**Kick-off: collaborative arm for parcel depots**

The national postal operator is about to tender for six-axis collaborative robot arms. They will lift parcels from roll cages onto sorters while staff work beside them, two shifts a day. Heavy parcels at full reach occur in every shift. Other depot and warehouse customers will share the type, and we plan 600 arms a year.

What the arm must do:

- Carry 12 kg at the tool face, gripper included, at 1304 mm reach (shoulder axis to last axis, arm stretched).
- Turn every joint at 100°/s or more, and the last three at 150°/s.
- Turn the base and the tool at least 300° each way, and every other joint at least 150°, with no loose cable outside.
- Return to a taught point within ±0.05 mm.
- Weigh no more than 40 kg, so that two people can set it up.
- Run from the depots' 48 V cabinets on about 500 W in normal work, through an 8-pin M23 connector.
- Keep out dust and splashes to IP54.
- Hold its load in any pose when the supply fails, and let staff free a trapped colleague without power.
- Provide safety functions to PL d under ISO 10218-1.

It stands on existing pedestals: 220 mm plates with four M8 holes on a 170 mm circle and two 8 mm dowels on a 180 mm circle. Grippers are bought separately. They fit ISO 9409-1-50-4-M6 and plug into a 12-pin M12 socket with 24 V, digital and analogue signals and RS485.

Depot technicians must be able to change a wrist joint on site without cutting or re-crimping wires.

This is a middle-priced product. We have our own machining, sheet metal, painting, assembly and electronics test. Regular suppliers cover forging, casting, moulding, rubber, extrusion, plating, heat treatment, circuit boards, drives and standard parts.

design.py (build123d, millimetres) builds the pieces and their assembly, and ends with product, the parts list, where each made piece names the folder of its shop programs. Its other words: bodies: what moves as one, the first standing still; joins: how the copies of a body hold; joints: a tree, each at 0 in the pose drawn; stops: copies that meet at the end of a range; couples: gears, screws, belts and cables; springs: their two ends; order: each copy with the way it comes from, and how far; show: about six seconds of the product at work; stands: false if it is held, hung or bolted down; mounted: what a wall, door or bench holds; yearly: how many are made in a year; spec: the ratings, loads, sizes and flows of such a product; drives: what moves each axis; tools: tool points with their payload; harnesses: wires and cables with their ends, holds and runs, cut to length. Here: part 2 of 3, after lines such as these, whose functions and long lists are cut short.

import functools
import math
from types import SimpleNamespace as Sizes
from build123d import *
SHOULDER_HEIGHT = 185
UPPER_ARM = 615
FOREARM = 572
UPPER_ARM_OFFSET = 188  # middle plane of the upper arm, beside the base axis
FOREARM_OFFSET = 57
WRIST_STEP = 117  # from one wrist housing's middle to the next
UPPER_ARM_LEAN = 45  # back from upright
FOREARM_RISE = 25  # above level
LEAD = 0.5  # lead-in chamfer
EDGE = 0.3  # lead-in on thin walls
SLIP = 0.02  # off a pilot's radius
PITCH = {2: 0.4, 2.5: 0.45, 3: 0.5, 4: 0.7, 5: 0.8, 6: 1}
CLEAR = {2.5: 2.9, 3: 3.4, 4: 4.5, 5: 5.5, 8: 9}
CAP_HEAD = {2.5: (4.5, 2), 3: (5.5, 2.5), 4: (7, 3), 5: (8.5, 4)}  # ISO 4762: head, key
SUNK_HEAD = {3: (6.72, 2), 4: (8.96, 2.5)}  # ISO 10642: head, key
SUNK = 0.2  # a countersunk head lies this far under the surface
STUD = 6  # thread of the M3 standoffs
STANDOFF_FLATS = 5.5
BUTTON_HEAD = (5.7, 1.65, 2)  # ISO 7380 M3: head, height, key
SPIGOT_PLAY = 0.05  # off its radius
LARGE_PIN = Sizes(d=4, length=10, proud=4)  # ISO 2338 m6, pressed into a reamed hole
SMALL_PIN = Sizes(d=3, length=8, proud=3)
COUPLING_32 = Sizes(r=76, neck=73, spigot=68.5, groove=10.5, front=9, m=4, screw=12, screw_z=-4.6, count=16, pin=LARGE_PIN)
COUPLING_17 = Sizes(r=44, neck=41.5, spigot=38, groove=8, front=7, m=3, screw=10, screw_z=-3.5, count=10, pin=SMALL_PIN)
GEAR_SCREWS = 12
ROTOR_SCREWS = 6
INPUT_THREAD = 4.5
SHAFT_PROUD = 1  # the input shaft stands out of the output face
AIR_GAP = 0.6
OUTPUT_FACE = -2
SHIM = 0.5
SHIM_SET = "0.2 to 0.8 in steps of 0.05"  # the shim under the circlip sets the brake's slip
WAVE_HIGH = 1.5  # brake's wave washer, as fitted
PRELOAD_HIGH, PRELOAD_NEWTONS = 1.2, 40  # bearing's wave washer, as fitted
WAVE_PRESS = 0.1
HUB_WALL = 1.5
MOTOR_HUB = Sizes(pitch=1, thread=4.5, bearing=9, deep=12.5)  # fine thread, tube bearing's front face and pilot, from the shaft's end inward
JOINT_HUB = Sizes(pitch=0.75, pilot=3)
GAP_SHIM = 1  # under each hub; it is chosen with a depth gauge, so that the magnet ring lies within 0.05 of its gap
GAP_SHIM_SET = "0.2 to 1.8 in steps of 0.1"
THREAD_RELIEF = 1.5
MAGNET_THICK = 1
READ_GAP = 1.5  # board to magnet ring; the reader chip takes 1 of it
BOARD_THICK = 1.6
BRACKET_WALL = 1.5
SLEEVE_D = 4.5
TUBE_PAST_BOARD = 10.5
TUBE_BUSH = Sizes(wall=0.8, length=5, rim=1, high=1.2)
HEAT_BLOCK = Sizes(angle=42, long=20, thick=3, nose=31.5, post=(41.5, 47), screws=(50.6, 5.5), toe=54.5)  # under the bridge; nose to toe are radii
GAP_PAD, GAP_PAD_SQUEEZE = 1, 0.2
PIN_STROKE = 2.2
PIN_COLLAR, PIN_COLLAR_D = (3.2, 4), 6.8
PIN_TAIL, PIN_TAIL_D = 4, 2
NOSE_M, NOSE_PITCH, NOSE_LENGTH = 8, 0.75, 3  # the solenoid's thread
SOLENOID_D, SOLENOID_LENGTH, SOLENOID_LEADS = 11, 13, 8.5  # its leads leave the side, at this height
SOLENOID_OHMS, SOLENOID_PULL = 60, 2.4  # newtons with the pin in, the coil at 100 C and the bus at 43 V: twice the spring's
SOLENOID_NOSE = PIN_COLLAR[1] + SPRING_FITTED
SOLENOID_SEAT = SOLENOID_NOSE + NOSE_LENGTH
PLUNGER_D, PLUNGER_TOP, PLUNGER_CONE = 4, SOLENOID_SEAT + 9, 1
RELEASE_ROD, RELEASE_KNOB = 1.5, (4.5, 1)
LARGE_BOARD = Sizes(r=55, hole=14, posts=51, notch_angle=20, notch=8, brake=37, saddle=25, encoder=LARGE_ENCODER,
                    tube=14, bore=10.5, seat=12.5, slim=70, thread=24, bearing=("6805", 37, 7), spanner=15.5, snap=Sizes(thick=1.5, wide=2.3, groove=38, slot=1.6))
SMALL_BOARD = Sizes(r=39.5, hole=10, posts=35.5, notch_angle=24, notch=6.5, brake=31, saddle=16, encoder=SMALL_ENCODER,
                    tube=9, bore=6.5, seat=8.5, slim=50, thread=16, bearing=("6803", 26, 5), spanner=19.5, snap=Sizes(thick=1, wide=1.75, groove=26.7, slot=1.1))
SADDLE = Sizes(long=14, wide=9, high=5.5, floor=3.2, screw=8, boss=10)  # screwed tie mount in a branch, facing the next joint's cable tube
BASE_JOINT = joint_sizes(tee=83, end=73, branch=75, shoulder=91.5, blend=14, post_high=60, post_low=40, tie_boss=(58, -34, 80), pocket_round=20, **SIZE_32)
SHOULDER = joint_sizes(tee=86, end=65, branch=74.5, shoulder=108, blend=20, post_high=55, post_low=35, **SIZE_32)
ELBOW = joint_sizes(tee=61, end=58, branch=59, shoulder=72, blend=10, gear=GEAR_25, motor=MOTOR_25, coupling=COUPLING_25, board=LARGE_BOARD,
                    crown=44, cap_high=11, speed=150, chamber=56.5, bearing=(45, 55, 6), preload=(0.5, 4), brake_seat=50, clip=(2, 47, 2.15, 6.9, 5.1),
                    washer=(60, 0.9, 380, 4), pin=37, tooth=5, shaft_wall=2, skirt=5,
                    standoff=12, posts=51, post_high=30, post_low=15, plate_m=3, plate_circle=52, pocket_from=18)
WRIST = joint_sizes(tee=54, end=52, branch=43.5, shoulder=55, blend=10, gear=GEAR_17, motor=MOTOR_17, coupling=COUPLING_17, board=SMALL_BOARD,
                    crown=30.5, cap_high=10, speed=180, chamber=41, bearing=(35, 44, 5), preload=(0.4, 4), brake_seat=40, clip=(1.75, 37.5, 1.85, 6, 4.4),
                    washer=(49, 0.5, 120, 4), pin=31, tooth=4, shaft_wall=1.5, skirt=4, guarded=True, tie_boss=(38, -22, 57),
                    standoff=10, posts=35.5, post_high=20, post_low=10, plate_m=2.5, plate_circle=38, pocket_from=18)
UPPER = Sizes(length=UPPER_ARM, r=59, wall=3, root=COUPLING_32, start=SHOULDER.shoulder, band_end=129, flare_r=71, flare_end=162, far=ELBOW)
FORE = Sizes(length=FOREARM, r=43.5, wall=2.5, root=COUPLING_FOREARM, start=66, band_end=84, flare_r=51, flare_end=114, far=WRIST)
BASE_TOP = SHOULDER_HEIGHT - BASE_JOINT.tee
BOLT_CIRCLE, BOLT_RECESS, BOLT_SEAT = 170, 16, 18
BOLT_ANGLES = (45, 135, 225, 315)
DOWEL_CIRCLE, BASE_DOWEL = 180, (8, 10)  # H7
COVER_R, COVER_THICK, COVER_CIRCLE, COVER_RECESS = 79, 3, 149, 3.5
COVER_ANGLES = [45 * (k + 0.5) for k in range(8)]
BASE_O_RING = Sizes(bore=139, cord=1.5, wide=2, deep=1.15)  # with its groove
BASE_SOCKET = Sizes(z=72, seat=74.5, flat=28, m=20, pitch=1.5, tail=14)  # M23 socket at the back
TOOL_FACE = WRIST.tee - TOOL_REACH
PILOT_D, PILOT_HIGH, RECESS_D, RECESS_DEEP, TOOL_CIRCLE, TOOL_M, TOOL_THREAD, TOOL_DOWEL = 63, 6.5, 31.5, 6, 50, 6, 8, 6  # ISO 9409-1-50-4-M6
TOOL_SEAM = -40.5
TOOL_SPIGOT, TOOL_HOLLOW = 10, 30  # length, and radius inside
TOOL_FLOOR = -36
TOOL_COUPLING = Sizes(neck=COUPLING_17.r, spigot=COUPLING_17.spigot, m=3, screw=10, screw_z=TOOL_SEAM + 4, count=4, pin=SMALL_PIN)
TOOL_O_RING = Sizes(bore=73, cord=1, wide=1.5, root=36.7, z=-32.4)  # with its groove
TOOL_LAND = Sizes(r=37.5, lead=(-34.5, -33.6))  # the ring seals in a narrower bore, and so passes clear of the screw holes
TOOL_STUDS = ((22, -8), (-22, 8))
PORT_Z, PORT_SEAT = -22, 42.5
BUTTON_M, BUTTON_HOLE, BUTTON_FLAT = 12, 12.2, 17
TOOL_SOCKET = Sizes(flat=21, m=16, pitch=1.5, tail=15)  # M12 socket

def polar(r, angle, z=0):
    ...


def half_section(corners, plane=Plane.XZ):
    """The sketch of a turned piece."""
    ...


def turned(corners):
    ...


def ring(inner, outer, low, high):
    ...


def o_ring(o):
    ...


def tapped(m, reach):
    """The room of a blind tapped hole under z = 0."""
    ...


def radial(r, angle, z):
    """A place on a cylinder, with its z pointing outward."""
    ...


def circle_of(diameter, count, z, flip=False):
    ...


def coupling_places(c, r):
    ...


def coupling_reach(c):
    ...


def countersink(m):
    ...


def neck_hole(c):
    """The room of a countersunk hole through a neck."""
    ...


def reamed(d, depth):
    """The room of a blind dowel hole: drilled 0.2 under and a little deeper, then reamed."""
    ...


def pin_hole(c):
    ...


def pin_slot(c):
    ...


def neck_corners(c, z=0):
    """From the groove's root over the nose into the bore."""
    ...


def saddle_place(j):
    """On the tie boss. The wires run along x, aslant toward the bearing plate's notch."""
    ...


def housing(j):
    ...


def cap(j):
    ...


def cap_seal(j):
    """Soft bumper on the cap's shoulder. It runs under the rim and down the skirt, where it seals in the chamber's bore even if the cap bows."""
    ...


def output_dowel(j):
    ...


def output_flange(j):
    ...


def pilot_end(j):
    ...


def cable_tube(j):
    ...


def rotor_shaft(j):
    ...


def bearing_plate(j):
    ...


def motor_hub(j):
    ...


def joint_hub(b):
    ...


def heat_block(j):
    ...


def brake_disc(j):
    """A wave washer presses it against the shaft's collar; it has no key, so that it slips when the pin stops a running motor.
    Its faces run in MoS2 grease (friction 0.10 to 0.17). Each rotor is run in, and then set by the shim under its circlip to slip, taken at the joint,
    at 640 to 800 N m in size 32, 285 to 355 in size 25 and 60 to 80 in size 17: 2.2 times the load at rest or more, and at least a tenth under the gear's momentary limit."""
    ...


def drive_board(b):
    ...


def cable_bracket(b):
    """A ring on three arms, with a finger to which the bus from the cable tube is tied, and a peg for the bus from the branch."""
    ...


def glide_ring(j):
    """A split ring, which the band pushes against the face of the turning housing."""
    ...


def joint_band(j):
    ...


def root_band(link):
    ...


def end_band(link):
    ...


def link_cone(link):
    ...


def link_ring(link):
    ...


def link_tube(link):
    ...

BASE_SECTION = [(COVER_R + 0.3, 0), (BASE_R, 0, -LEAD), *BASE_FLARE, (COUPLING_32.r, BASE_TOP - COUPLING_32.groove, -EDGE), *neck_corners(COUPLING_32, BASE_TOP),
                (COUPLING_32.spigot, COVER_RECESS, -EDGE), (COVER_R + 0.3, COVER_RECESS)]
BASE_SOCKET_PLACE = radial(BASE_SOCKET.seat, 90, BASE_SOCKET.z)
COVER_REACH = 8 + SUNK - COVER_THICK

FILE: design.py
def make_base():
    with BuildPart() as base:
        revolve(half_section(BASE_SECTION), Axis.Z)
        with Locations(*[polar(BOLT_CIRCLE / 2, a) for a in BOLT_ANGLES]):
            Hole(CLEAR[8] / 2)
        with BuildSketch(Plane.XY.offset(BOLT_SEAT)):
            with Locations(*[polar(BOLT_CIRCLE / 2, a) for a in BOLT_ANGLES]):
                Circle(BOLT_RECESS / 2)
        extrude(amount=BASE_TOP, mode=Mode.SUBTRACT)
        with Locations(*circle_of(DOWEL_CIRCLE, 2, 0, flip=True)):
            add(reamed(*BASE_DOWEL), mode=Mode.SUBTRACT)
        with Locations(*[Location(polar(COVER_CIRCLE / 2, a, COVER_RECESS), (180, 0, 0)) for a in COVER_ANGLES]):
            add(tapped(3, COVER_REACH), mode=Mode.SUBTRACT)
        add(ring(BASE_O_RING.bore / 2, BASE_O_RING.bore / 2 + BASE_O_RING.wide, 0, COVER_RECESS + BASE_O_RING.deep), mode=Mode.SUBTRACT)
        with Locations(*[Pos(0, 0, BASE_TOP) * p for p in coupling_places(COUPLING_32, COUPLING_32.neck)]):
            add(neck_hole(COUPLING_32), mode=Mode.SUBTRACT)
        add(Pos(0, 0, BASE_TOP) * pin_slot(COUPLING_32), mode=Mode.SUBTRACT)
        with Locations(BASE_SOCKET_PLACE):
            Cylinder(BASE_SOCKET.flat / 2, 10, align=(Align.CENTER, Align.CENTER, Align.MIN), mode=Mode.SUBTRACT)
            Hole(BASE_SOCKET.m / 2, 12)
    return base.part


def make_base_cover():
    """Drawn with its outer face up."""
    with BuildPart() as cover:
        with BuildSketch():
            Circle(COVER_R)
        extrude(amount=COVER_THICK)
        with Locations(*[polar(COVER_CIRCLE / 2, -a, COVER_THICK) for a in COVER_ANGLES]):
            CounterSinkHole(CLEAR[3] / 2, countersink(3) / 2, counter_sink_angle=90)
    return cover.part


# ================================================================ tool flange
TOOL_BODY_SECTION = [(COUPLING_17.spigot, TOOL_SEAM, -LEAD), (COUPLING_17.r, TOOL_SEAM, -EDGE), (COUPLING_17.r, -COUPLING_17.groove, -EDGE), *neck_corners(COUPLING_17),
                     (COUPLING_17.spigot, TOOL_SEAM + TOOL_SPIGOT), (TOOL_LAND.r, TOOL_SEAM + TOOL_SPIGOT - LEAD), (TOOL_LAND.r, TOOL_LAND.lead[1]), (COUPLING_17.spigot, TOOL_LAND.lead[0])]
TOOL_PLATE_SECTION = [(RECESS_D / 2, TOOL_FACE, -LEAD), (PILOT_D / 2 - 0.01, TOOL_FACE, -LEAD), (PILOT_D / 2 - 0.01, TOOL_FACE + PILOT_HIGH),
                      (COUPLING_17.r, TOOL_FACE + PILOT_HIGH, -1.2), (COUPLING_17.r, TOOL_SEAM, -EDGE), (COUPLING_17.spigot - SLIP, TOOL_SEAM),
                      (COUPLING_17.spigot - SLIP, TOOL_LAND.lead[0] - 0.1), (TOOL_LAND.r - SPIGOT_PLAY, TOOL_LAND.lead[1] - 0.1),
                      (TOOL_LAND.r - SPIGOT_PLAY, TOOL_SEAM + TOOL_SPIGOT, -LEAD), (TOOL_HOLLOW, TOOL_SEAM + TOOL_SPIGOT, -EDGE), (TOOL_HOLLOW, TOOL_FLOOR), (0, TOOL_FLOOR),
                      (0, TOOL_FACE + RECESS_DEEP), (RECESS_D / 2, TOOL_FACE + RECESS_DEEP)]
BUTTON_PLACE, TOOL_SOCKET_PLACE = radial(PORT_SEAT, 90, PORT_Z), radial(PORT_SEAT, 270, PORT_Z)
TOOL_KEYWAY = Location((0, 0, 2 * TOOL_COUPLING.screw_z), (180, 0, 0))  # the slot for the plate's pin opens toward the tool, and stays inside the wall
TOOL_ANGLES = (45, 135, 225, 315)
TOOL_SCREW_REACH = TOOL_THREAD - 1.5 * PITCH[TOOL_M]


def make_tool_body():
    with BuildPart() as body:
        revolve(half_section(TOOL_BODY_SECTION), Axis.Z)
        for c in (COUPLING_17, TOOL_COUPLING):
            with Locations(*coupling_places(c, c.neck)):
                add(neck_hole(c), mode=Mode.SUBTRACT)
        add(TOOL_KEYWAY * pin_slot(TOOL_COUPLING), mode=Mode.SUBTRACT)
        add(pin_slot(COUPLING_17), mode=Mode.SUBTRACT)
        for place, flat, hole in ((BUTTON_PLACE, BUTTON_FLAT, BUTTON_HOLE), (TOOL_SOCKET_PLACE, TOOL_SOCKET.flat, TOOL_SOCKET.m)):
            with Locations(place):
                Cylinder(flat / 2, 5, align=(Align.CENTER, Align.CENTER, Align.MIN), mode=Mode.SUBTRACT)
                Hole(hole / 2, 10)
    return body.part


def make_tool_plate():
    c, o = TOOL_COUPLING, TOOL_O_RING
    with BuildPart() as plate:
        revolve(half_section(TOOL_PLATE_SECTION), Axis.Z)
        with Locations(*[Location(polar(TOOL_CIRCLE / 2, a, TOOL_FACE), (180, 0, 0)) for a in TOOL_ANGLES]):
            add(tapped(TOOL_M, TOOL_SCREW_REACH), mode=Mode.SUBTRACT)
            CounterSinkHole(TOOL_M / 2, TOOL_M / 2 + LEAD, 1, 90)
        with Locations(Location(polar(TOOL_CIRCLE / 2, 180, TOOL_FACE), (180, 0, 0))):
            add(reamed(TOOL_DOWEL, TOOL_DOWEL), mode=Mode.SUBTRACT)
            CounterSinkHole(TOOL_DOWEL / 2, TOOL_DOWEL / 2 + LEAD, 1, 90)
        add(pin_hole(c), mode=Mode.SUBTRACT)
        with Locations(*[(x, y, TOOL_FLOOR) for x, y in TOOL_STUDS]):
            add(tapped(3, STUD), mode=Mode.SUBTRACT)
        with Locations(*coupling_places(c, c.spigot)):
            add(tapped(c.m, coupling_reach(c)), mode=Mode.SUBTRACT)
        add(ring(o.root, c.neck, o.z - o.wide / 2, o.z + o.wide / 2), mode=Mode.SUBTRACT)
    return plate.part


# ================================================================ bought: strain wave units, in the joint's frame; the fine teeth are drawn smooth and the cam round
def gear_inside(j):
    """Radius of the teeth, their span, and the middle and half diagonal of the crossed rollers."""
    g = j.gear
    return Sizes(teeth=g.size * 1.27, low=j.gear_end - 7 - g.size / 2.3, high=j.gear_end - 7, race=g.face / 2 + 0.2, mid=j.seat - g.out / 2 + 1.5, roller=g.size / 7)


def output_bearing_outer(j):
    g, k = j.gear, gear_inside(j)
    bore, top, seal = k.race + 0.2, OUTPUT_FACE + 2, g.face / 2 + 3
    with BuildPart() as outer:
        revolve(half_section([(seal, top), (g.body / 2, top, -LEAD), (g.body / 2, j.seat - g.thick), (g.flange / 2, j.seat - g.thick, -LEAD), (g.flange / 2, j.seat, -LEAD), (bore, j.seat),
                              (bore, k.mid + k.roller - 0.2), (k.race + k.roller, k.mid), (bore, k.mid - k.roller + 0.2), (bore, top + 3), (seal, top + 3)]), Axis.Z)
        with Locations(*circle_of(g.circle, GEAR_SCREWS, j.seat)):
            Hole(g.m / 2 + 0.25, g.thick + 1)
    return outer.part


def output_bearing_inner(j):
    """With its ring of crossed rollers."""
    g, k = j.gear, gear_inside(j)
    r, bore = g.face / 2, g.shaft / 2 + 0.05
    with BuildPart() as inner:
        revolve(half_section([(bore, OUTPUT_FACE), (r, OUTPUT_FACE, -LEAD), (r, k.mid - k.roller - 0.15), (k.race + k.roller - 0.05, k.mid), (r, k.mid + k.roller + 0.15),
                              (r, j.seat - 2), (bore, j.seat - 2)]), Axis.Z)
        with Locations(*circle_of(g.out_circle, GEAR_SCREWS, OUTPUT_FACE, flip=True)):
            Hole(g.m / 2, 1.5 * g.m)
        with Locations(output_dowel(j)):
            Hole(j.coupling.pin.d / 2 + 0.01, j.coupling.pin.proud + 1)
    return inner.part


def lip_seal(j):
    r, top = j.gear.face / 2, OUTPUT_FACE + 2
    return turned([(r + 0.6, top), (r + 3, top), (r + 3, top + 3), (r + 2.2, top + 3), (r + 2.2, top + 0.8), (r + 1.2, top + 0.8), (r + 0.7, top + 2.6), (r, top + 2.2)])


def circular_spline(j):
    g, k = j.gear, gear_inside(j)
    room, bore = k.teeth + 2, g.shaft / 2 + 0.05
    return turned([(room, j.seat), (g.body / 2, j.seat), (g.body / 2, j.gear_end, -0.8), (bore, j.gear_end), (bore, k.high + 2), (room, k.high + 2), (room, k.high),
                   (k.teeth + 0.05, k.high), (k.teeth + 0.05, k.low), (room, k.low)])


def flexspline(j):
    k, boss, floor = gear_inside(j), j.gear.shaft / 2 + 1, j.seat - 2
    return turned([(boss, floor), (k.teeth - 0.5, floor, 2), (k.teeth - 0.5, k.low - 1), (k.teeth, k.low), (k.teeth, k.high), (k.teeth - 1.2, k.high),
                   (k.teeth - 1.2, floor + 0.7, 1.3), (boss + 4, floor + 0.7), (boss + 4, floor + 4), (boss, floor + 4)])


def wave_generator(j):
    """Hollow input shaft with the cam and its thin ball bearing."""
    g, k = j.gear, gear_inside(j)
    cam, r, ball, front = k.teeth - 1.25, g.shaft / 2, g.size / 6, OUTPUT_FACE - SHAFT_PROUD
    with BuildPart() as shaft:
        revolve(half_section([(g.bore / 2, front), (r, front, -LEAD), (r, k.low), (cam, k.low), (cam, k.high), (cam - 1, k.high), (cam - 1, k.high - 2),
                              (cam - 1 - ball, k.high - 2), (cam - 1 - ball, k.high), (r, k.high), (r, j.gear_end + 0.4), (g.hub / 2, j.gear_end + 0.4),
                              (g.hub / 2, j.input_end, -LEAD), (g.bore / 2, j.input_end)]), Axis.Z)
        with Locations(*circle_of(g.hub_circle, ROTOR_SCREWS, j.input_end)):
            Hole(g.hub_m / 2, INPUT_THREAD)
    return shaft.part


# ================================================================ bought: motors, bearings, rings
def stator_stack(j):
    return ring(j.motor.gap_d / 2, j.motor.d / 2, j.stack, j.stack_end)


def stator_windings(j):
    m = j.motor
    inner, outer = m.gap_d / 2 + 1.3, m.d / 2 - m.rim
    with BuildPart() as windings:
        for root, way in ((j.stack, -1), (j.stack_end, 1)):
            tip = root + way * m.overhang
            revolve(half_section([(inner, root), (outer, root), (outer, tip, -1.5), (inner, tip, -1.5)]), Axis.Z)
            with Locations((0, 0, tip)):
                with PolarLocations((inner + outer) / 2, m.slots, start_angle=180 / m.slots):
                    Box(outer - inner + 2, 1, 1.5 * m.overhang, mode=Mode.SUBTRACT)  # between the coils
    return windings.part


def magnet_rotor(j):
    m = j.motor
    with BuildPart() as rotor:
        add(ring(m.bore / 2, m.gap_d / 2 - AIR_GAP, j.stack - 2, j.stack_end + 2))
        with Locations((0, 0, j.stack + m.stack / 2)):
            with PolarLocations(m.gap_d / 2 - AIR_GAP, m.poles):
                Box(5, 0.5, m.stack + 4, mode=Mode.SUBTRACT)  # between the magnets
    return rotor.part


def bearing_ring(d, across, width, outer):
    # balls and shields count to the outer ring
    split_r = d / 2 + (across - d) / 6
    inside, outside = (split_r + 0.05, across / 2) if outer else (d / 2, split_r)
    return turned([(inside, 0, -EDGE), (outside, 0, -EDGE), (outside, width, -EDGE), (inside, width, -EDGE)])


def bearing_inner(j):
    return bearing_ring(*j.bearing, False)


def bearing_outer(j):
    return bearing_ring(*j.bearing, True)


def tube_bearing(b, outer):
    """The row of balls, drawn as one ring on the outer ring, runs in the inner ring's track."""
    _, across, width = b.bearing
    with BuildPart() as race:
        add(bearing_ring(2 * b.seat, across, width, outer))
        with Locations((0, 0, width / 2)):
            Torus(across / 4 + b.seat / 2, width / 4 + (0 if outer else SLIP), mode=Mode.ADD if outer else Mode.SUBTRACT)
    return race.part


def tube_bush(b):
    """It lines a mouth of the cable tube."""
    t = TUBE_BUSH
    return turned([(b.bore - t.wall, -t.length), (b.bore + SLIP, -t.length, -EDGE), (b.bore + SLIP, 0), (b.bore + t.rim, 0), (b.bore + t.rim, t.high), (b.bore - t.wall, t.high, 1.5)])


def make_bracket_sleeve():
    return ring(3.2 / 2, SLEEVE_D / 2, 0, BRACKET_WALL)


def make_gap_pad():
    with BuildPart() as pad:
        with Locations((HEAT_BLOCK.nose, 0, 0)):
            Box(HEAT_BLOCK.post[1] - HEAT_BLOCK.nose, HEAT_BLOCK.long, GAP_PAD, align=(Align.MIN, Align.CENTER, Align.MAX))
    return pad.part


def dowel_pin(p):
    return turned([(0, 0), (p.d / 2, 0, -0.1 * p.d), (p.d / 2, p.length, -0.1 * p.d), (0, p.length)])


def wave_washer(inner, outer, thick, high, waves):
    """Drawn a little into both of the faces that it presses."""
    wave, steps = (high + 2 * WAVE_PRESS - thick) / 2, [30 * k / waves for k in range(12 * waves)]
    rims = [Edge.make_spline([polar(r, a, wave - WAVE_PRESS + wave * math.cos(math.radians(waves * a))) for a in steps], periodic=True) for r in (inner, outer)]
    with BuildPart() as washer:
        extrude(Face.make_surface_from_curves(*rims), amount=thick, dir=(0, 0, 1))
    return washer.part


def brake_washer(j):
    return wave_washer(j.brake_seat / 2 + 0.3, j.washer[0] / 2, j.washer[1], WAVE_HIGH, j.washer[3])


def preload_washer(j):
    return wave_washer(j.bearing[1] / 2 - 2.4, j.bearing[1] / 2 - 0.4, j.preload[0], PRELOAD_HIGH, j.preload[1])


def brake_shim(j):
    return ring(j.brake_seat / 2 + 0.05, j.washer[0] / 2, 0, SHIM)


def circlip(j):
    thick, groove, _, lug, back = j.clip
    inner, gap = groove / 2, lug - 0.4
    with BuildPart() as clip:
        with BuildSketch():
            with Locations((0, 0.2 * back)):
                Circle(inner + 0.8 * back)
            with Locations((0, -inner)):
                Rectangle(gap + 10, 3 * lug)
            Circle(inner + lug, mode=Mode.INTERSECT)
            Circle(inner, mode=Mode.SUBTRACT)
            Rectangle(gap, 2 * groove, align=(Align.CENTER, Align.MAX), mode=Mode.SUBTRACT)
            with Locations(*[(side * (gap / 2 + 2.5), 0.5 - inner - lug / 2) for side in (-1, 1)]):
                Circle(1.25, mode=Mode.SUBTRACT)
        extrude(amount=thick)
    return clip.part


def snap_ring(b):
    """It has no lugs, and so stays clear of the thin bearing's inner ring."""
    s = b.snap
    with BuildPart() as clip:
        with BuildSketch():
            Circle(s.groove / 2)
            Circle(s.groove / 2 - s.wide, mode=Mode.SUBTRACT)
            Rectangle(3 * s.wide, s.groove, align=(Align.CENTER, Align.MAX), mode=Mode.SUBTRACT)
        extrude(amount=-s.thick)
    return clip.part


def motor_shim_radii(j):
    return j.hub_thread / 2 + 0.1, j.hub_thread / 2 + HUB_WALL


def joint_shim_radii(b):
    return b.thread / 2 + 0.1, b.hole - 0.5


def motor_shim(j):
    return ring(*motor_shim_radii(j), 0, GAP_SHIM)


def joint_shim(b):
    return ring(*joint_shim_radii(b), 0, GAP_SHIM)


def motor_magnet_ring(b):
    return ring(*b.encoder.ring, -READ_GAP - MAGNET_THICK, -READ_GAP)


def joint_magnet_ring(b):
    return ring(*b.encoder.ring, BOARD_THICK + READ_GAP, BOARD_THICK + READ_GAP + MAGNET_THICK)


def make_solenoid():
    top, bore, guide = SOLENOID_SEAT + SOLENOID_LENGTH, PLUNGER_D / 2 + 0.1, RELEASE_ROD / 2 + 0.1
    return turned([(bore, SOLENOID_NOSE), (NOSE_M / 2, SOLENOID_NOSE, -EDGE), (NOSE_M / 2, SOLENOID_SEAT), (SOLENOID_D / 2, SOLENOID_SEAT), (SOLENOID_D / 2, top, -LEAD),
                   (guide, top), (guide, PLUNGER_TOP), (PLUNGER_D / 2 - PLUNGER_CONE + 0.1, PLUNGER_TOP), (bore, PLUNGER_TOP - PLUNGER_CONE)])


def make_solenoid_plunger():
    """Its rod ends in a knob behind the solenoid: with the cap off and the link held up, a pull there frees the joint without power."""
    low, deep, (across, high) = PIN_COLLAR[1], PIN_COLLAR[1] + PIN_TAIL + 1, RELEASE_KNOB
    knob = SOLENOID_SEAT + SOLENOID_LENGTH + PIN_STROKE + 1
    return turned([(PIN_TAIL_D / 2, low, -EDGE), (PLUNGER_D / 2, low), (PLUNGER_D / 2, PLUNGER_TOP, -PLUNGER_CONE), (RELEASE_ROD / 2, PLUNGER_TOP), (RELEASE_ROD / 2, knob),
                   (across / 2, knob), (across / 2, knob + high, -EDGE), (0, knob + high), (0, deep), (PIN_TAIL_D / 2, deep)])


# ================================================================ bought: sockets, button, screws
def make_base_socket():
    s = BASE_SOCKET
    with BuildPart() as socket:
        revolve(half_section([(0, -s.tail), (8, -s.tail), (8, -7), (s.m / 2, -7), (s.m / 2, 0), (13, 0), (13, 4, -LEAD), (11.5, 4), (11.5, 16, -LEAD), (10, 16), (10, 5), (0, 5)]), Axis.Z)
        with Locations((0, 0, 9)):
            Cylinder(1, 8)
            with PolarLocations(6, 8):
                Cylinder(0.5, 8)
    return socket.part


def make_tool_socket():
    s = TOOL_SOCKET
    with BuildPart() as socket:
        revolve(half_section([(0, -s.tail), (6, -s.tail), (6, -8), (s.m / 2, -8), (s.m / 2, 0), (10, 0), (10, 4, -LEAD), (6, 4), (6, -5), (4.2, -5), (4.2, 3), (0, 3)]), Axis.Z)
        with Locations((0, 0, 3)):
            for r, count in ((3.15, 9), (1.2, 3)):
                with PolarLocations(r, count):
                    Hole(0.4, 5)
    return socket.part


TIE_MOUNT = (12.5, 3.2)  # side, height


def tie_mount(link=None):
    """In a link's tube its foam back takes the curve of the wall."""
    side, high = TIE_MOUNT
    with BuildPart() as pad:
        with BuildSketch():
            RectangleRounded(side, side, 1)
        extrude(amount=1)
        with BuildSketch(Plane.XY.offset(1)):
            Rectangle(8, 5)
        extrude(amount=high - 1)
        with Locations((0, 0, 1.6)):
            Box(3.2, side, 1.2, mode=Mode.SUBTRACT)
        if link:
            with Locations((0, 0, link.r - link.wall)):
                Cylinder(link.r - link.wall, 2 * side, rotation=(0, -90, 0), mode=Mode.INTERSECT)
    return pad.part


def make_tie_saddle():
    """The tie passes through it, over the screw's head."""
    s = SADDLE
    with BuildPart() as saddle:
        with BuildSketch():
            RectangleRounded(s.wide, s.long, 1)
        extrude(amount=s.high)
        with Locations((0, 0, s.floor)):
            Box(3.2, s.long, 1.2, align=(Align.CENTER, Align.CENTER, Align.MIN), mode=Mode.SUBTRACT)
            CounterSinkHole(CLEAR[3] / 2, countersink(3) / 2, counter_sink_angle=90)
    return saddle.part


BUTTON_DEPTH = 16
BUTTON_NUT = 14


def make_button():
    return turned([(0, -BUTTON_DEPTH), (5, -BUTTON_DEPTH), (5, -11), (BUTTON_M / 2, -11), (BUTTON_M / 2, 0), (7.5, 0), (7.5, 1.5, -0.8), (5.5, 1.5), (5.5, 0), (4, 0), (4, 1.5, -EDGE), (0, 1.5)])


def make_button_light():
    return ring(4, 5.5, 0, 1.4)


def make_button_nut():
    with BuildPart() as nut:
        with BuildSketch():
            RegularPolygon(BUTTON_NUT / 2, 6, major_radius=False)
            Circle(BUTTON_M / 2, mode=Mode.SUBTRACT)
        extrude(amount=-2.5)
    return nut.part


def keyed_screw(corners, key, top, deep):
    with BuildPart() as screw:
        revolve(half_section(corners), Axis.Z)
        with BuildSketch(Plane.XY.offset(top)):
            RegularPolygon(key / 2, 6, major_radius=False)
        extrude(amount=-deep, mode=Mode.SUBTRACT)
    return screw.part


def cap_screw(m, length):
    head, key = CAP_HEAD[m]
    return keyed_screw([(0, -length), (m / 2, -length, -0.12 * m), (m / 2, 0), (head / 2, 0), (head / 2, m, -0.1 * m), (0, m)], key, m, 0.55 * m)


def sunk_screw(m, length):
    head, key = SUNK_HEAD[m]
    return keyed_screw([(0, -length), (m / 2, -length, -0.1 * m), (m / 2, (m - head) / 2), (head / 2, 0), (0, 0)], key, 0, 0.44 * m)


def make_sealing_screw():
    # the rubber ring and its groove under the head are left out
    head, high, key = BUTTON_HEAD
    return keyed_screw([(0, -8), (1.5, -8, -0.36), (1.5, 0), (head / 2, 0), (head / 2, 0.6 * high, 0.9), (1.2, high), (0, high)], key, high, 1.1)


def standoff(length):
    with BuildPart() as post:
        with BuildSketch():
            RegularPolygon(STANDOFF_FLATS / 2, 6, major_radius=False, rotation=30)
        extrude(amount=length)
        Cylinder(3 / 2, STUD, align=(Align.CENTER, Align.CENTER, Align.MAX))
        with Locations((0, 0, length)):
            Hole(3 / 2, min(STUD + 1, length - 1))
    return post.part


# ================================================================ the pieces that come in several sizes
def make_tie_mount():
    return tie_mount()


def make_base_housing():
    return housing(BASE_JOINT)


def make_shoulder_housing():
    return housing(SHOULDER)


def make_elbow_housing():
    return housing(ELBOW)


def make_wrist_housing():
    return housing(WRIST)


def make_upper_arm_cone():
    return link_cone(UPPER)


def make_upper_arm_tube():
    return link_tube(UPPER)


def make_upper_arm_ring():
    return link_ring(UPPER)


def make_upper_arm_root_band():
    return root_band(UPPER)


def make_upper_arm_end_band():
    return end_band(UPPER)


def make_upper_arm_tie_mount():
    return tie_mount(UPPER)


def make_forearm_cone():
    return link_cone(FORE)


def make_forearm_tube():
    return link_tube(FORE)


def make_forearm_ring():
    return link_ring(FORE)


def make_forearm_root_band():
    return root_band(FORE)


def make_forearm_end_band():
    return end_band(FORE)


def make_forearm_tie_mount():
    return tie_mount(FORE)


def make_cap_32():
    return cap(BASE_JOINT)


def make_cap_25():
    return cap(ELBOW)


def make_cap_17():
    return cap(WRIST)


def make_cap_seal_32():
    return cap_seal(BASE_JOINT)


def make_cap_seal_25():
    return cap_seal(ELBOW)


def make_cap_seal_17():
    return cap_seal(WRIST)


def make_joint_band_32():
    return joint_band(BASE_JOINT)


def make_joint_band_25():
    return joint_band(ELBOW)


def make_joint_band_17():
    return joint_band(WRIST)


def make_glide_ring_32():
    return glide_ring(BASE_JOINT)


def make_glide_ring_25():
    return glide_ring(ELBOW)


def make_glide_ring_17():
    return glide_ring(WRIST)


def make_output_flange_32():
    return output_flange(BASE_JOINT)


def make_output_flange_25():
    return output_flange(ELBOW)


def make_output_flange_17():
    return output_flange(WRIST)


def make_cable_tube_32():
    return cable_tube(BASE_JOINT)


def make_cable_tube_25():
    return cable_tube(ELBOW)


def make_cable_tube_17():
    return cable_tube(WRIST)


def make_rotor_shaft_32():
    return rotor_shaft(BASE_JOINT)


def make_rotor_shaft_25():
    return rotor_shaft(ELBOW)


def make_rotor_shaft_17():
    return rotor_shaft(WRIST)


def make_bearing_plate_32():
    return bearing_plate(BASE_JOINT)


def make_bearing_plate_25():
    return bearing_plate(ELBOW)


def make_bearing_plate_17():
    return bearing_plate(WRIST)


def make_motor_hub_32():
    return motor_hub(BASE_JOINT)


def make_motor_hub_25():
    return motor_hub(ELBOW)


def make_motor_hub_17():
    return motor_hub(WRIST)


def make_brake_disc_32():
    return brake_disc(BASE_JOINT)


def make_brake_disc_25():
    return brake_disc(ELBOW)


def make_brake_disc_17():
    return brake_disc(WRIST)


def make_output_bearing_outer_32():
    return output_bearing_outer(BASE_JOINT)


def make_output_bearing_outer_25():
    return output_bearing_outer(ELBOW)


def make_output_bearing_outer_17():
    return output_bearing_outer(WRIST)


def make_output_bearing_inner_32():
    return output_bearing_inner(BASE_JOINT)


def make_output_bearing_inner_25():
    return output_bearing_inner(ELBOW)


def make_output_bearing_inner_17():
    return output_bearing_inner(WRIST)


def make_lip_seal_32():
    return lip_seal(BASE_JOINT)


def make_lip_seal_25():
    return lip_seal(ELBOW)


def make_lip_seal_17():
    return lip_seal(WRIST)


def make_circular_spline_32():
    return circular_spline(BASE_JOINT)


def make_circular_spline_25():
    return circular_spline(ELBOW)


def make_circular_spline_17():
    return circular_spline(WRIST)


def make_flexspline_32():
    return flexspline(BASE_JOINT)


def make_flexspline_25():
    return flexspline(ELBOW)


def make_flexspline_17():
    return flexspline(WRIST)


def make_wave_generator_32():
    return wave_generator(BASE_JOINT)


def make_wave_generator_25():
    return wave_generator(ELBOW)


def make_wave_generator_17():
    return wave_generator(WRIST)


def make_stator_stack_32():
    return stator_stack(BASE_JOINT)


def make_stator_stack_25():
    return stator_stack(ELBOW)


def make_stator_stack_17():
    return stator_stack(WRIST)


def make_stator_windings_32():
    return stator_windings(BASE_JOINT)


def make_stator_windings_25():
    return stator_windings(ELBOW)


def make_stator_windings_17():
    return stator_windings(WRIST)


def make_magnet_rotor_32():
    return magnet_rotor(BASE_JOINT)


def make_magnet_rotor_25():
    return magnet_rotor(ELBOW)


def make_magnet_rotor_17():
    return magnet_rotor(WRIST)


def make_bearing_inner_32():
    return bearing_inner(BASE_JOINT)


def make_bearing_inner_25():
    return bearing_inner(ELBOW)


def make_bearing_inner_17():
    return bearing_inner(WRIST)


def make_bearing_outer_32():
    return bearing_outer(BASE_JOINT)


def make_bearing_outer_25():
    return bearing_outer(ELBOW)


def make_bearing_outer_17():
    return bearing_outer(WRIST)

def make_brake_washer_32():
    return brake_washer(BASE_JOINT)


def make_brake_washer_25():
    return brake_washer(ELBOW)


def make_brake_washer_17():
    return brake_washer(WRIST)


def make_preload_washer_32():
    return preload_washer(BASE_JOINT)


def make_preload_washer_25():
    return preload_washer(ELBOW)


def make_preload_washer_17():
    return preload_washer(WRIST)


def make_brake_shim_32():
    return brake_shim(BASE_JOINT)


def make_brake_shim_25():
    return brake_shim(ELBOW)


def make_brake_shim_17():
    return brake_shim(WRIST)


def make_circlip_32():
    return circlip(BASE_JOINT)


def make_circlip_25():
    return circlip(ELBOW)


def make_circlip_17():
    return circlip(WRIST)


def make_drive_board_large():
    return drive_board(LARGE_BOARD)


def make_drive_board_small():
    return drive_board(SMALL_BOARD)


def make_drive_board_elbow():
    return drive_board(LARGE_BOARD)


def make_heat_block_32():
    return heat_block(BASE_JOINT)


def make_heat_block_25():
    return heat_block(ELBOW)


def make_tube_bearing_inner_large():
    return tube_bearing(LARGE_BOARD, False)


def make_tube_bearing_inner_small():
    return tube_bearing(SMALL_BOARD, False)


def make_tube_bearing_outer_large():
    return tube_bearing(LARGE_BOARD, True)


def make_tube_bearing_outer_small():
    return tube_bearing(SMALL_BOARD, True)


def make_motor_shim_32():
    return motor_shim(BASE_JOINT)


def make_motor_shim_25():
    return motor_shim(ELBOW)


def make_motor_shim_17():
    return motor_shim(WRIST)


def make_joint_shim_large():
    return joint_shim(LARGE_BOARD)


def make_joint_shim_small():
    return joint_shim(SMALL_BOARD)


def make_snap_ring_large():
    return snap_ring(LARGE_BOARD)


def make_snap_ring_small():
    return snap_ring(SMALL_BOARD)


def make_tube_bush_large():
    return tube_bush(LARGE_BOARD)


def make_tube_bush_small():
    return tube_bush(SMALL_BOARD)


def make_dowel_pin_4x10():
    return dowel_pin(LARGE_PIN)


def make_dowel_pin_3x8():
    return dowel_pin(SMALL_PIN)


def make_cable_bracket_large():
    return cable_bracket(LARGE_BOARD)


def make_cable_bracket_small():
    return cable_bracket(SMALL_BOARD)


def make_joint_hub_large():
    return joint_hub(LARGE_BOARD)


def make_joint_hub_small():
    return joint_hub(SMALL_BOARD)


def make_motor_magnet_ring_large():
    return motor_magnet_ring(LARGE_BOARD)


def make_motor_magnet_ring_small():
    return motor_magnet_ring(SMALL_BOARD)


def make_joint_magnet_ring_large():
    return joint_magnet_ring(LARGE_BOARD)


def make_joint_magnet_ring_small():
    return joint_magnet_ring(SMALL_BOARD)


def make_base_o_ring():
    return o_ring(BASE_O_RING)


def make_tool_o_ring():
    return o_ring(TOOL_O_RING)


def make_tool_plate_screw():
    return sunk_screw(TOOL_COUPLING.m, TOOL_COUPLING.screw)


def make_cap_screw_m2_5x12():
    return cap_screw(2.5, 12)


def make_cap_screw_m3x6():
    return cap_screw(3, 6)


def make_cap_screw_m3x8():
    return cap_screw(3, 8)


def make_cap_screw_m3x12():
    return cap_screw(3, 12)


def make_cap_screw_m4x8():
    return cap_screw(4, 8)


def make_cap_screw_m4x12():
    return cap_screw(4, 12)


def make_cap_screw_m4x16():
    return cap_screw(4, 16)


def make_cap_screw_m5x12():
    return cap_screw(5, 12)


def make_cap_screw_m5x20():
    return cap_screw(5, 20)


def make_sunk_screw_m3x8():
    return sunk_screw(3, 8)


def make_sunk_screw_m3x10():
    return sunk_screw(3, 10)


def make_sunk_screw_m4x12():
    return sunk_screw(4, 12)


def make_standoff_6():
    return standoff(6)


def make_standoff_10():
    return standoff(10)


def make_standoff_12():
    return standoff(12)


def make_standoff_15():
    return standoff(15)


def make_standoff_20():
    return standoff(20)


def make_standoff_30():
    return standoff(30)


def make_standoff_35():
    return standoff(35)


def make_standoff_40():
    return standoff(40)


def make_standoff_55():
    return standoff(55)


def make_standoff_60():
    return standoff(60)


# ================================================================ parts list
PAINT, BRIGHT, DARK = "#c4c5c6 paint", "chrome", "#6b6d70"
PIECES = {}


def made(name, material, finish, **more):
    PIECES[name] = {"folder": name.lower().replace(" ", "_"), "material": material, "finish": finish, **more}


def bought(name, sold_as, material, finish, grams, **more):
    PIECES[name] = {"bought": sold_as, "material": material, "finish": finish, "grams": grams, **more}


def point(place, *p):
    return [round(v, 3) for v in (place * Pos(*p)).position]


def way(place, *v):
    return [round(c, 6) for c in (place * Pos(*v)).position - place.position]


def thread(place, m, depth, pitch=None, male=False):
    return {"male": male, "d": m, "pitch": pitch or PITCH[m], "from": point(place, 0, 0, 0), "to": point(place, 0, 0, -depth)}


def gap_shim(name, inner, outer):
    bought(name, f"shim ring {2 * inner:g} x {2 * outer:g} x {GAP_SHIM}, from a set of {GAP_SHIM_SET}", "stainless steel 304", "stainless steel", round((outer**2 - inner**2) * GAP_SHIM / 40, 1))


def board_size(j):
    return "large" if j.board is LARGE_BOARD else "small"


made("Base", "aluminium 6061-T6", BRIGHT)
made("Base cover", "aluminium 5052-H32", "aluminium")
# The castings are A356-T6, heat treated before they are machined, since their threads hold the gears' screws
for casting in ("Base housing", "Shoulder housing", "Elbow housing", "Wrist housing", "Elbow bend"):
    made(casting, "aluminium A356", PAINT)
for name in ("Upper arm", "Forearm"):
    made(f"{name} cone", "aluminium 6061-T6", PAINT)
    made(f"{name} tube", "aluminium 6061-T6", PAINT)
    made(f"{name} ring", "aluminium 6061-T6", PAINT)
    made(f"{name} root band", "rubber NBR", f"{DARK} rubber")
    made(f"{name} end band", "rubber NBR", "#c4c5c6 rubber")
for j in (BASE_JOINT, ELBOW, WRIST):
    g, m, n = j.gear, j.motor, j.gear.size
    made(f"Cap {n}", "PC-ABS", "#cfd0d1 plastic")
    made(f"Cap seal {n}", "TPE", f"{DARK} rubber")
    made(f"Joint band {n}", "rubber NBR", "#c4c5c6 rubber")
    made(f"Glide ring {n}", "PA6", f"{DARK} plastic", flexible=True)
    made(f"Output flange {n}", "aluminium 7075-T6", "aluminium")
    made(f"Rotor shaft {n}", "alloy steel 42CrMo4", "blackened steel", threads=[thread(Pos(0, 0, j.shaft_end), j.hub_thread, MOTOR_HUB.thread + THREAD_RELIEF, MOTOR_HUB.pitch)])
    made(f"Brake disc {n}", "spring steel", "blackened steel")
    made(f"Motor hub {n}", "aluminium 6061-T6", "aluminium",
         threads=[thread(Pos(0, 0, j.shaft_end - THREAD_RELIEF), j.hub_thread, MOTOR_HUB.thread - THREAD_RELIEF, MOTOR_HUB.pitch, True)])
    made(f"Cable tube {n}", "aluminium 6061-T6", "aluminium",
         threads=[thread(Pos(0, 0, j.tube_end), j.board.thread, j.tube_end - pilot_end(j) - THREAD_RELIEF, JOINT_HUB.pitch, True)])
    made(f"Bearing plate {n}", "aluminium 6061-T6", "aluminium")
    unit = f"strain wave reducer, high-torque hollow unit {n}, {g.ratio} to 1, {g.rated} N m at 2000 rpm, {g.average} on average, {g.peak} peak, {g.momentary} momentary, bore {g.bore}, with crossed roller bearing"
    bought(f"Output bearing outer {n}", unit, "bearing steel", "bright steel", round(0.28 * g.grams))
    bought(f"Output bearing inner {n}", unit, "bearing steel", "bright steel", round(0.23 * g.grams),
           threads=[thread(p, g.m, 1.5 * g.m) for p in circle_of(g.out_circle, GEAR_SCREWS, OUTPUT_FACE, flip=True)])
    bought(f"Lip seal {n}", unit, "rubber NBR", "black rubber", round(0.002 * g.grams))
    bought(f"Circular spline {n}", unit, "alloy steel", "grey steel", round(0.32 * g.grams))
    bought(f"Flexspline {n}", unit, "alloy steel", "bright steel", round(0.028 * g.grams))
    bought(f"Wave generator {n}", unit, "alloy steel", "bright steel", round(0.14 * g.grams),
           threads=[thread(p, g.hub_m, INPUT_THREAD) for p in circle_of(g.hub_circle, ROTOR_SCREWS, j.input_end)])
    unit = f"frameless torque motor {m.d} x {m.stack}, bore {m.bore}, {m.torque} N m, 48 V, wound for {m.rpm} rpm"
    bought(f"Stator stack {n}", unit, "laminated silicon steel", "steel", m.grams[0])
    bought(f"Stator windings {n}", unit, "copper, potted", "copper", m.grams[1])
    bought(f"Magnet rotor {n}", unit, "steel ring with neodymium magnets", "nickel", m.grams[2])
    d, across, width = j.bearing
    unit, grams = f"thin section ball bearing {d} x {across} x {width}, shielded", round((across**2 - d**2) * width / 220)
    bought(f"Bearing inner {n}", unit, "bearing steel", "ground steel", round(0.4 * grams))
    bought(f"Bearing outer {n}", unit, "bearing steel", "ground steel", round(0.6 * grams))
    thick, waves = j.preload
    bought(f"Preload washer {n}", f"wave spring washer for a {across} bore, {thick} thick, {waves} waves, {PRELOAD_NEWTONS} N at {PRELOAD_HIGH} high", "spring steel", "bright steel",
           round(across * thick / 21, 1), flexible=True)
    across, thick, newtons, waves = j.washer
    # The brake's washers and circlips are stiff springs: the washers give only along the shaft, the circlips only to pliers
    bought(f"Brake washer {n}", f"wave spring washer {j.brake_seat} x {across} x {thick}, {waves} waves, {newtons} N at {WAVE_HIGH} high", "spring steel", "bright steel",
           round((across**2 - j.brake_seat**2) * thick / 165), flexible=True)
    bought(f"Brake shim {n}", f"hardened shim ring {j.brake_seat} x {across} x {SHIM}, from a set of {SHIM_SET}", "spring steel", "bright steel", round(across / 16))
    bought(f"Circlip {n}", f"shaft circlip DIN 471 {j.brake_seat} x {j.clip[0]}, groove {j.clip[1]} x {j.clip[2]}", "spring steel", "blackened spring steel", {32: 22, 25: 10, 17: 6}[n], flexible=True)
    gap_shim(f"Motor shim {n}", *motor_shim_radii(j))
for j in (ELBOW, WRIST):
    n, b, code = board_size(j), j.board, j.board.encoder
    made(f"Drive board {n}", "FR4", "green")
    made(f"Cable bracket {n}", "PA6", "white plastic")
    made(f"Joint hub {n}", "aluminium 6061-T6", "aluminium", threads=[thread(Pos(0, 0, TUBE_PAST_BOARD), b.thread, j.tube_end - pilot_end(j) - GAP_SHIM, JOINT_HUB.pitch)])
    inner, outer = code.ring
    for name in ("Motor", "Joint"):
        bought(f"{name} magnet ring {n}", f"magnetic encoder ring for {code.reader}, axial, {code.pairs} and {code.pairs - 1} pole pairs, master poles {code.pole} wide, "
               f"{2 * outer:g} x {2 * inner:g} x {MAGNET_THICK}", "ferrite", "black", round((outer**2 - inner**2) / 65))
    for name in ("inner", "outer"):
        PIECES[f"Tube bearing {name} {n}"] = {"bought": f"BEARING {b.bearing[0]}", "finish": "ground steel"}
    bought(f"Snap ring {n}", f"bore circlip without lugs (snap ring SB) {b.bearing[1]} x {b.snap.thick}, groove {b.snap.groove} x {b.snap.slot}", "spring steel", "blackened spring steel",
           round(b.snap.groove * b.snap.wide * b.snap.thick / 46, 1), flexible=True)
    gap_shim(f"Joint shim {n}", *joint_shim_radii(b))
    bought(f"Tube bush {n}", f"push-in cable bush for a {2 * b.bore:g} hole, open", "PA6", "black plastic", round(b.bore / 22, 1))
made("Drive board elbow", "FR4", "green")
for j in (BASE_JOINT, ELBOW):
    made(f"Heat block {j.gear.size}", "aluminium 6063-T6", "aluminium")
bought("Gap pad", f"thermal pad {HEAT_BLOCK.long} x {HEAT_BLOCK.post[1] - HEAT_BLOCK.nose} x {GAP_PAD}, 5 W/m K, insulating, self-adhesive on one side", "silicone", "blue rubber", 1)
bought("Bracket sleeve", f"compression limiter, sleeve 3.2 x {SLEEVE_D} x {BRACKET_WALL}", "brass", "brass", 0.1)
for name in ("Tool body", "Tool plate"):
    made(name, "aluminium 6061-T6", BRIGHT)
made("Tool board", "FR4", "green")
made("Brake pin", "alloy steel 42CrMo4", "ground steel")
made("Brake bush", "phosphor bronze", "bronze")
made("Brake spring", "spring steel", "steel")
unit = (f"tubular pull solenoid 48 V pulsed, 1.5 W held, {SOLENOID_OHMS} ohm, class F, {SOLENOID_D} x {SOLENOID_LENGTH}, conical plunger, stroke {PIN_STROKE}, "
        f"pulls {SOLENOID_PULL} N at full stroke and holds 6 N when hot, with a knob for release by hand")
bought("Solenoid", unit, "steel", "zinc steel", 8, threads=[thread(Pos(0, 0, SOLENOID_SEAT), NOSE_M, NOSE_LENGTH, NOSE_PITCH, True)])
bought("Solenoid plunger", unit, "steel", "nickel", 1.7)
bought("Base socket", "circular connector M23, 8 pins of 8 A and earth to the shell, panel, with O-ring and leads, IP67, 150 V", "brass, nickel plated", "nickel", 55,
       threads=[thread(Location(), BASE_SOCKET.m, 7, BASE_SOCKET.pitch, True)])
bought("Tool socket", "circular connector M12 A, 12 pins, panel, with O-ring and leads, IP67, 30 V, 1.5 A", "brass, nickel plated", "nickel", 22,
       threads=[thread(Location(), TOOL_SOCKET.m, 8, TOOL_SOCKET.pitch, True)])
unit = "short panel push button 12 mm, momentary, ring lit 24 V, with O-ring and leads, IP65"
bought("Button", unit, "stainless steel 304", "stainless steel", 6, threads=[thread(Location(), BUTTON_M, 11, 0.75, True)])
bought("Button light", unit, "PC", "#bfe8ff plastic", 0.1)
bought("Button nut", unit, "brass, nickel plated", "nickel", 1, threads=[thread(Location(), BUTTON_M, 2.5, 0.75)])
TIE_MOUNT_NAME = "self-adhesive cable tie mount 12.5 x 12.5"
bought("Tie mount", TIE_MOUNT_NAME, "PA6", "white plastic", 0.3)
bought("Tie saddle", f"screw-on cable tie mount {SADDLE.long} x {SADDLE.wide} for a countersunk M3, heat-stabilised like its ties", "PA6", "black plastic", 0.5)
# All screws, standoffs, encoder hubs and solenoids go in with medium threadlocker, dry-coated where they pass a cap. The screws that carry the arm are class 10.9 or 12.9.
PIECES["Tool plate screw"] = {"bought": f"ISO10642 M{TOOL_COUPLING.m}x{TOOL_COUPLING.screw}", "finish": BRIGHT}
bought("Sealing screw", "button head sealing screw M3x8, with a rubber ring under its head", "stainless steel 304", "stainless steel", 0.6, threads=[thread(Location(), 3, 8, male=True)])
for name, o in (("Base O-ring", BASE_O_RING), ("Tool O-ring", TOOL_O_RING)):
    PIECES[name] = {"bought": f"ORING {o.bore}x{o.cord}", "material": "rubber NBR", "finish": "black rubber"}

# ================================================================ places, bodies, joins and order of assembly
X, Y, Z = Vector(1, 0, 0), Vector(0, 1, 0), Vector(0, 0, 1)
UPPER_WAY, FORE_WAY = Z.rotate(Axis.X, -UPPER_ARM_LEAN), (-Y).rotate(Axis.X, -FOREARM_RISE)
AT_SHOULDER = Z * SHOULDER_HEIGHT + X * UPPER_ARM_OFFSET
AT_ELBOW = AT_SHOULDER + UPPER_WAY * UPPER_ARM
AT_WRIST = AT_ELBOW + X * (FOREARM_OFFSET - UPPER_ARM_OFFSET) + FORE_WAY * FOREARM
ELBOW_BENT = UPPER_ARM_LEAN + 90 - FOREARM_RISE


def axis(name, j, casting, middle, to_cap, to_branch, clock, case, output):
    """A joint module in the arm: its housing's frame and its output flange's, and the links that carry them."""
    face = middle - to_cap * j.tee
    return Sizes(name=name, j=j, casting=casting, case=case, output=output,
                 at=Plane(face, x_dir=to_branch, z_dir=to_cap).location, out=Plane(face, x_dir=clock, z_dir=to_cap).location)


AXES = [axis("base", BASE_JOINT, "Base housing", Z * SHOULDER_HEIGHT, Z, X, X, "shoulder link", "base link"),
        axis("shoulder", SHOULDER, "Shoulder housing", AT_SHOULDER, X, UPPER_WAY, Z, "upper arm", "shoulder link"),
        axis("elbow", ELBOW, "Elbow housing", AT_ELBOW, X, -UPPER_WAY, FORE_WAY, "upper arm", "forearm"),
        axis("wrist 1", WRIST, "Wrist housing", AT_WRIST, -X, -FORE_WAY, -Z, "forearm", "wrist link 1"),
        axis("wrist 2", WRIST, "Wrist housing", AT_WRIST + X * WRIST_STEP, -Z, -X, Y, "wrist link 1", "wrist link 2"),
        axis("wrist 3", WRIST, "Wrist housing", AT_WRIST + (X + Z) * WRIST_STEP, Y, -Z, -Z, "wrist link 2", "tool flange")]
LINKS = ["base link", "shoulder link", "upper arm", "forearm", "wrist link 1", "wrist link 2", "tool flange"]
PLACES, BODIES = {}, {name: [] for name in LINKS}
JOINS, JOINTS, INNER_JOINTS, COUPLES, DRIVES, SPRINGS, STOPS, ORDER = [], [], [], [], [], [], [], []


def place(piece, body, where):
    """Sets one more copy of a piece, and gives its name."""
    PLACES.setdefault(piece, []).append(where)
    BODIES.setdefault(body, []).append(f"{piece}-{len(PLACES[piece])}")
    return BODIES[body][-1]


def screws(kind, m, length, body, places):
    piece = f"{kind} screw M{m}x{length}"
    PIECES[piece] = {"bought": f"{'ISO4762' if kind == 'Cap' else 'ISO10642'} M{m}x{length}", "finish": "blackened steel"}
    return [place(piece, body, p) for p in places]


def post(length, body, where):
    bought(f"Standoff {length}", f"male-female hexagon standoff M3 x {length} + {STUD}, 5.5 across flats, aluminium", "aluminium", "aluminium", round(0.07 * length, 1),
           threads=[thread(Location(), 3, STUD, male=True), thread(Pos(0, 0, length), 3, min(STUD + 1, length - 1))])
    return place(f"Standoff {length}", body, where)


def dowel(p, host, body, mouth):
    """Sets a pin in the hole at that mouth, and gives its step."""
    piece = f"Dowel pin {p.d}x{p.length}"
    PIECES[piece] = {"bought": f"ISO2338 {p.d}x{p.length}", "finish": "ground steel"}
    pin = place(piece, body, mouth * Pos(0, 0, p.proud - p.length))
    JOINS.append([pin, host, "press"])
    return put(pin, mouth, travel=15)


def put(names, frame=None, side=1, travel=30):
    """A step of the order: the copies come along the z of a frame."""
    step = {"put": [names] if isinstance(names, str) else list(names)}
    return {**step, "from": way(frame, 0, 0, side), "travel": travel} if frame is not None else step


def group(name, *steps):
    return {"group": name, "steps": list(steps)}


def coupling_screws(c, frame, body):
    """Sets a ring of radial screws, and gives their steps."""
    spots = [frame * p for p in coupling_places(c, c.neck - SUNK)]
    return [put(name, p, travel=20) for name, p in zip(screws("Sunk", c.m, c.screw, body, spots), spots)]


def saddle_steps(a):
    """Sets the tie saddle of a housing whose branch takes another joint's output flange, and gives its steps."""
    if a.name not in ("base", "wrist 2", "wrist 3"):
        return []
    boss = a.at * saddle_place(a.j)
    a.saddle = place("Tie saddle", a.case, boss)
    return [put(names, boss, travel=60) for names in (a.saddle, screws("Sunk", 3, SADDLE.screw, a.case, [boss * Pos(0, 0, SADDLE.floor - SUNK)]))]
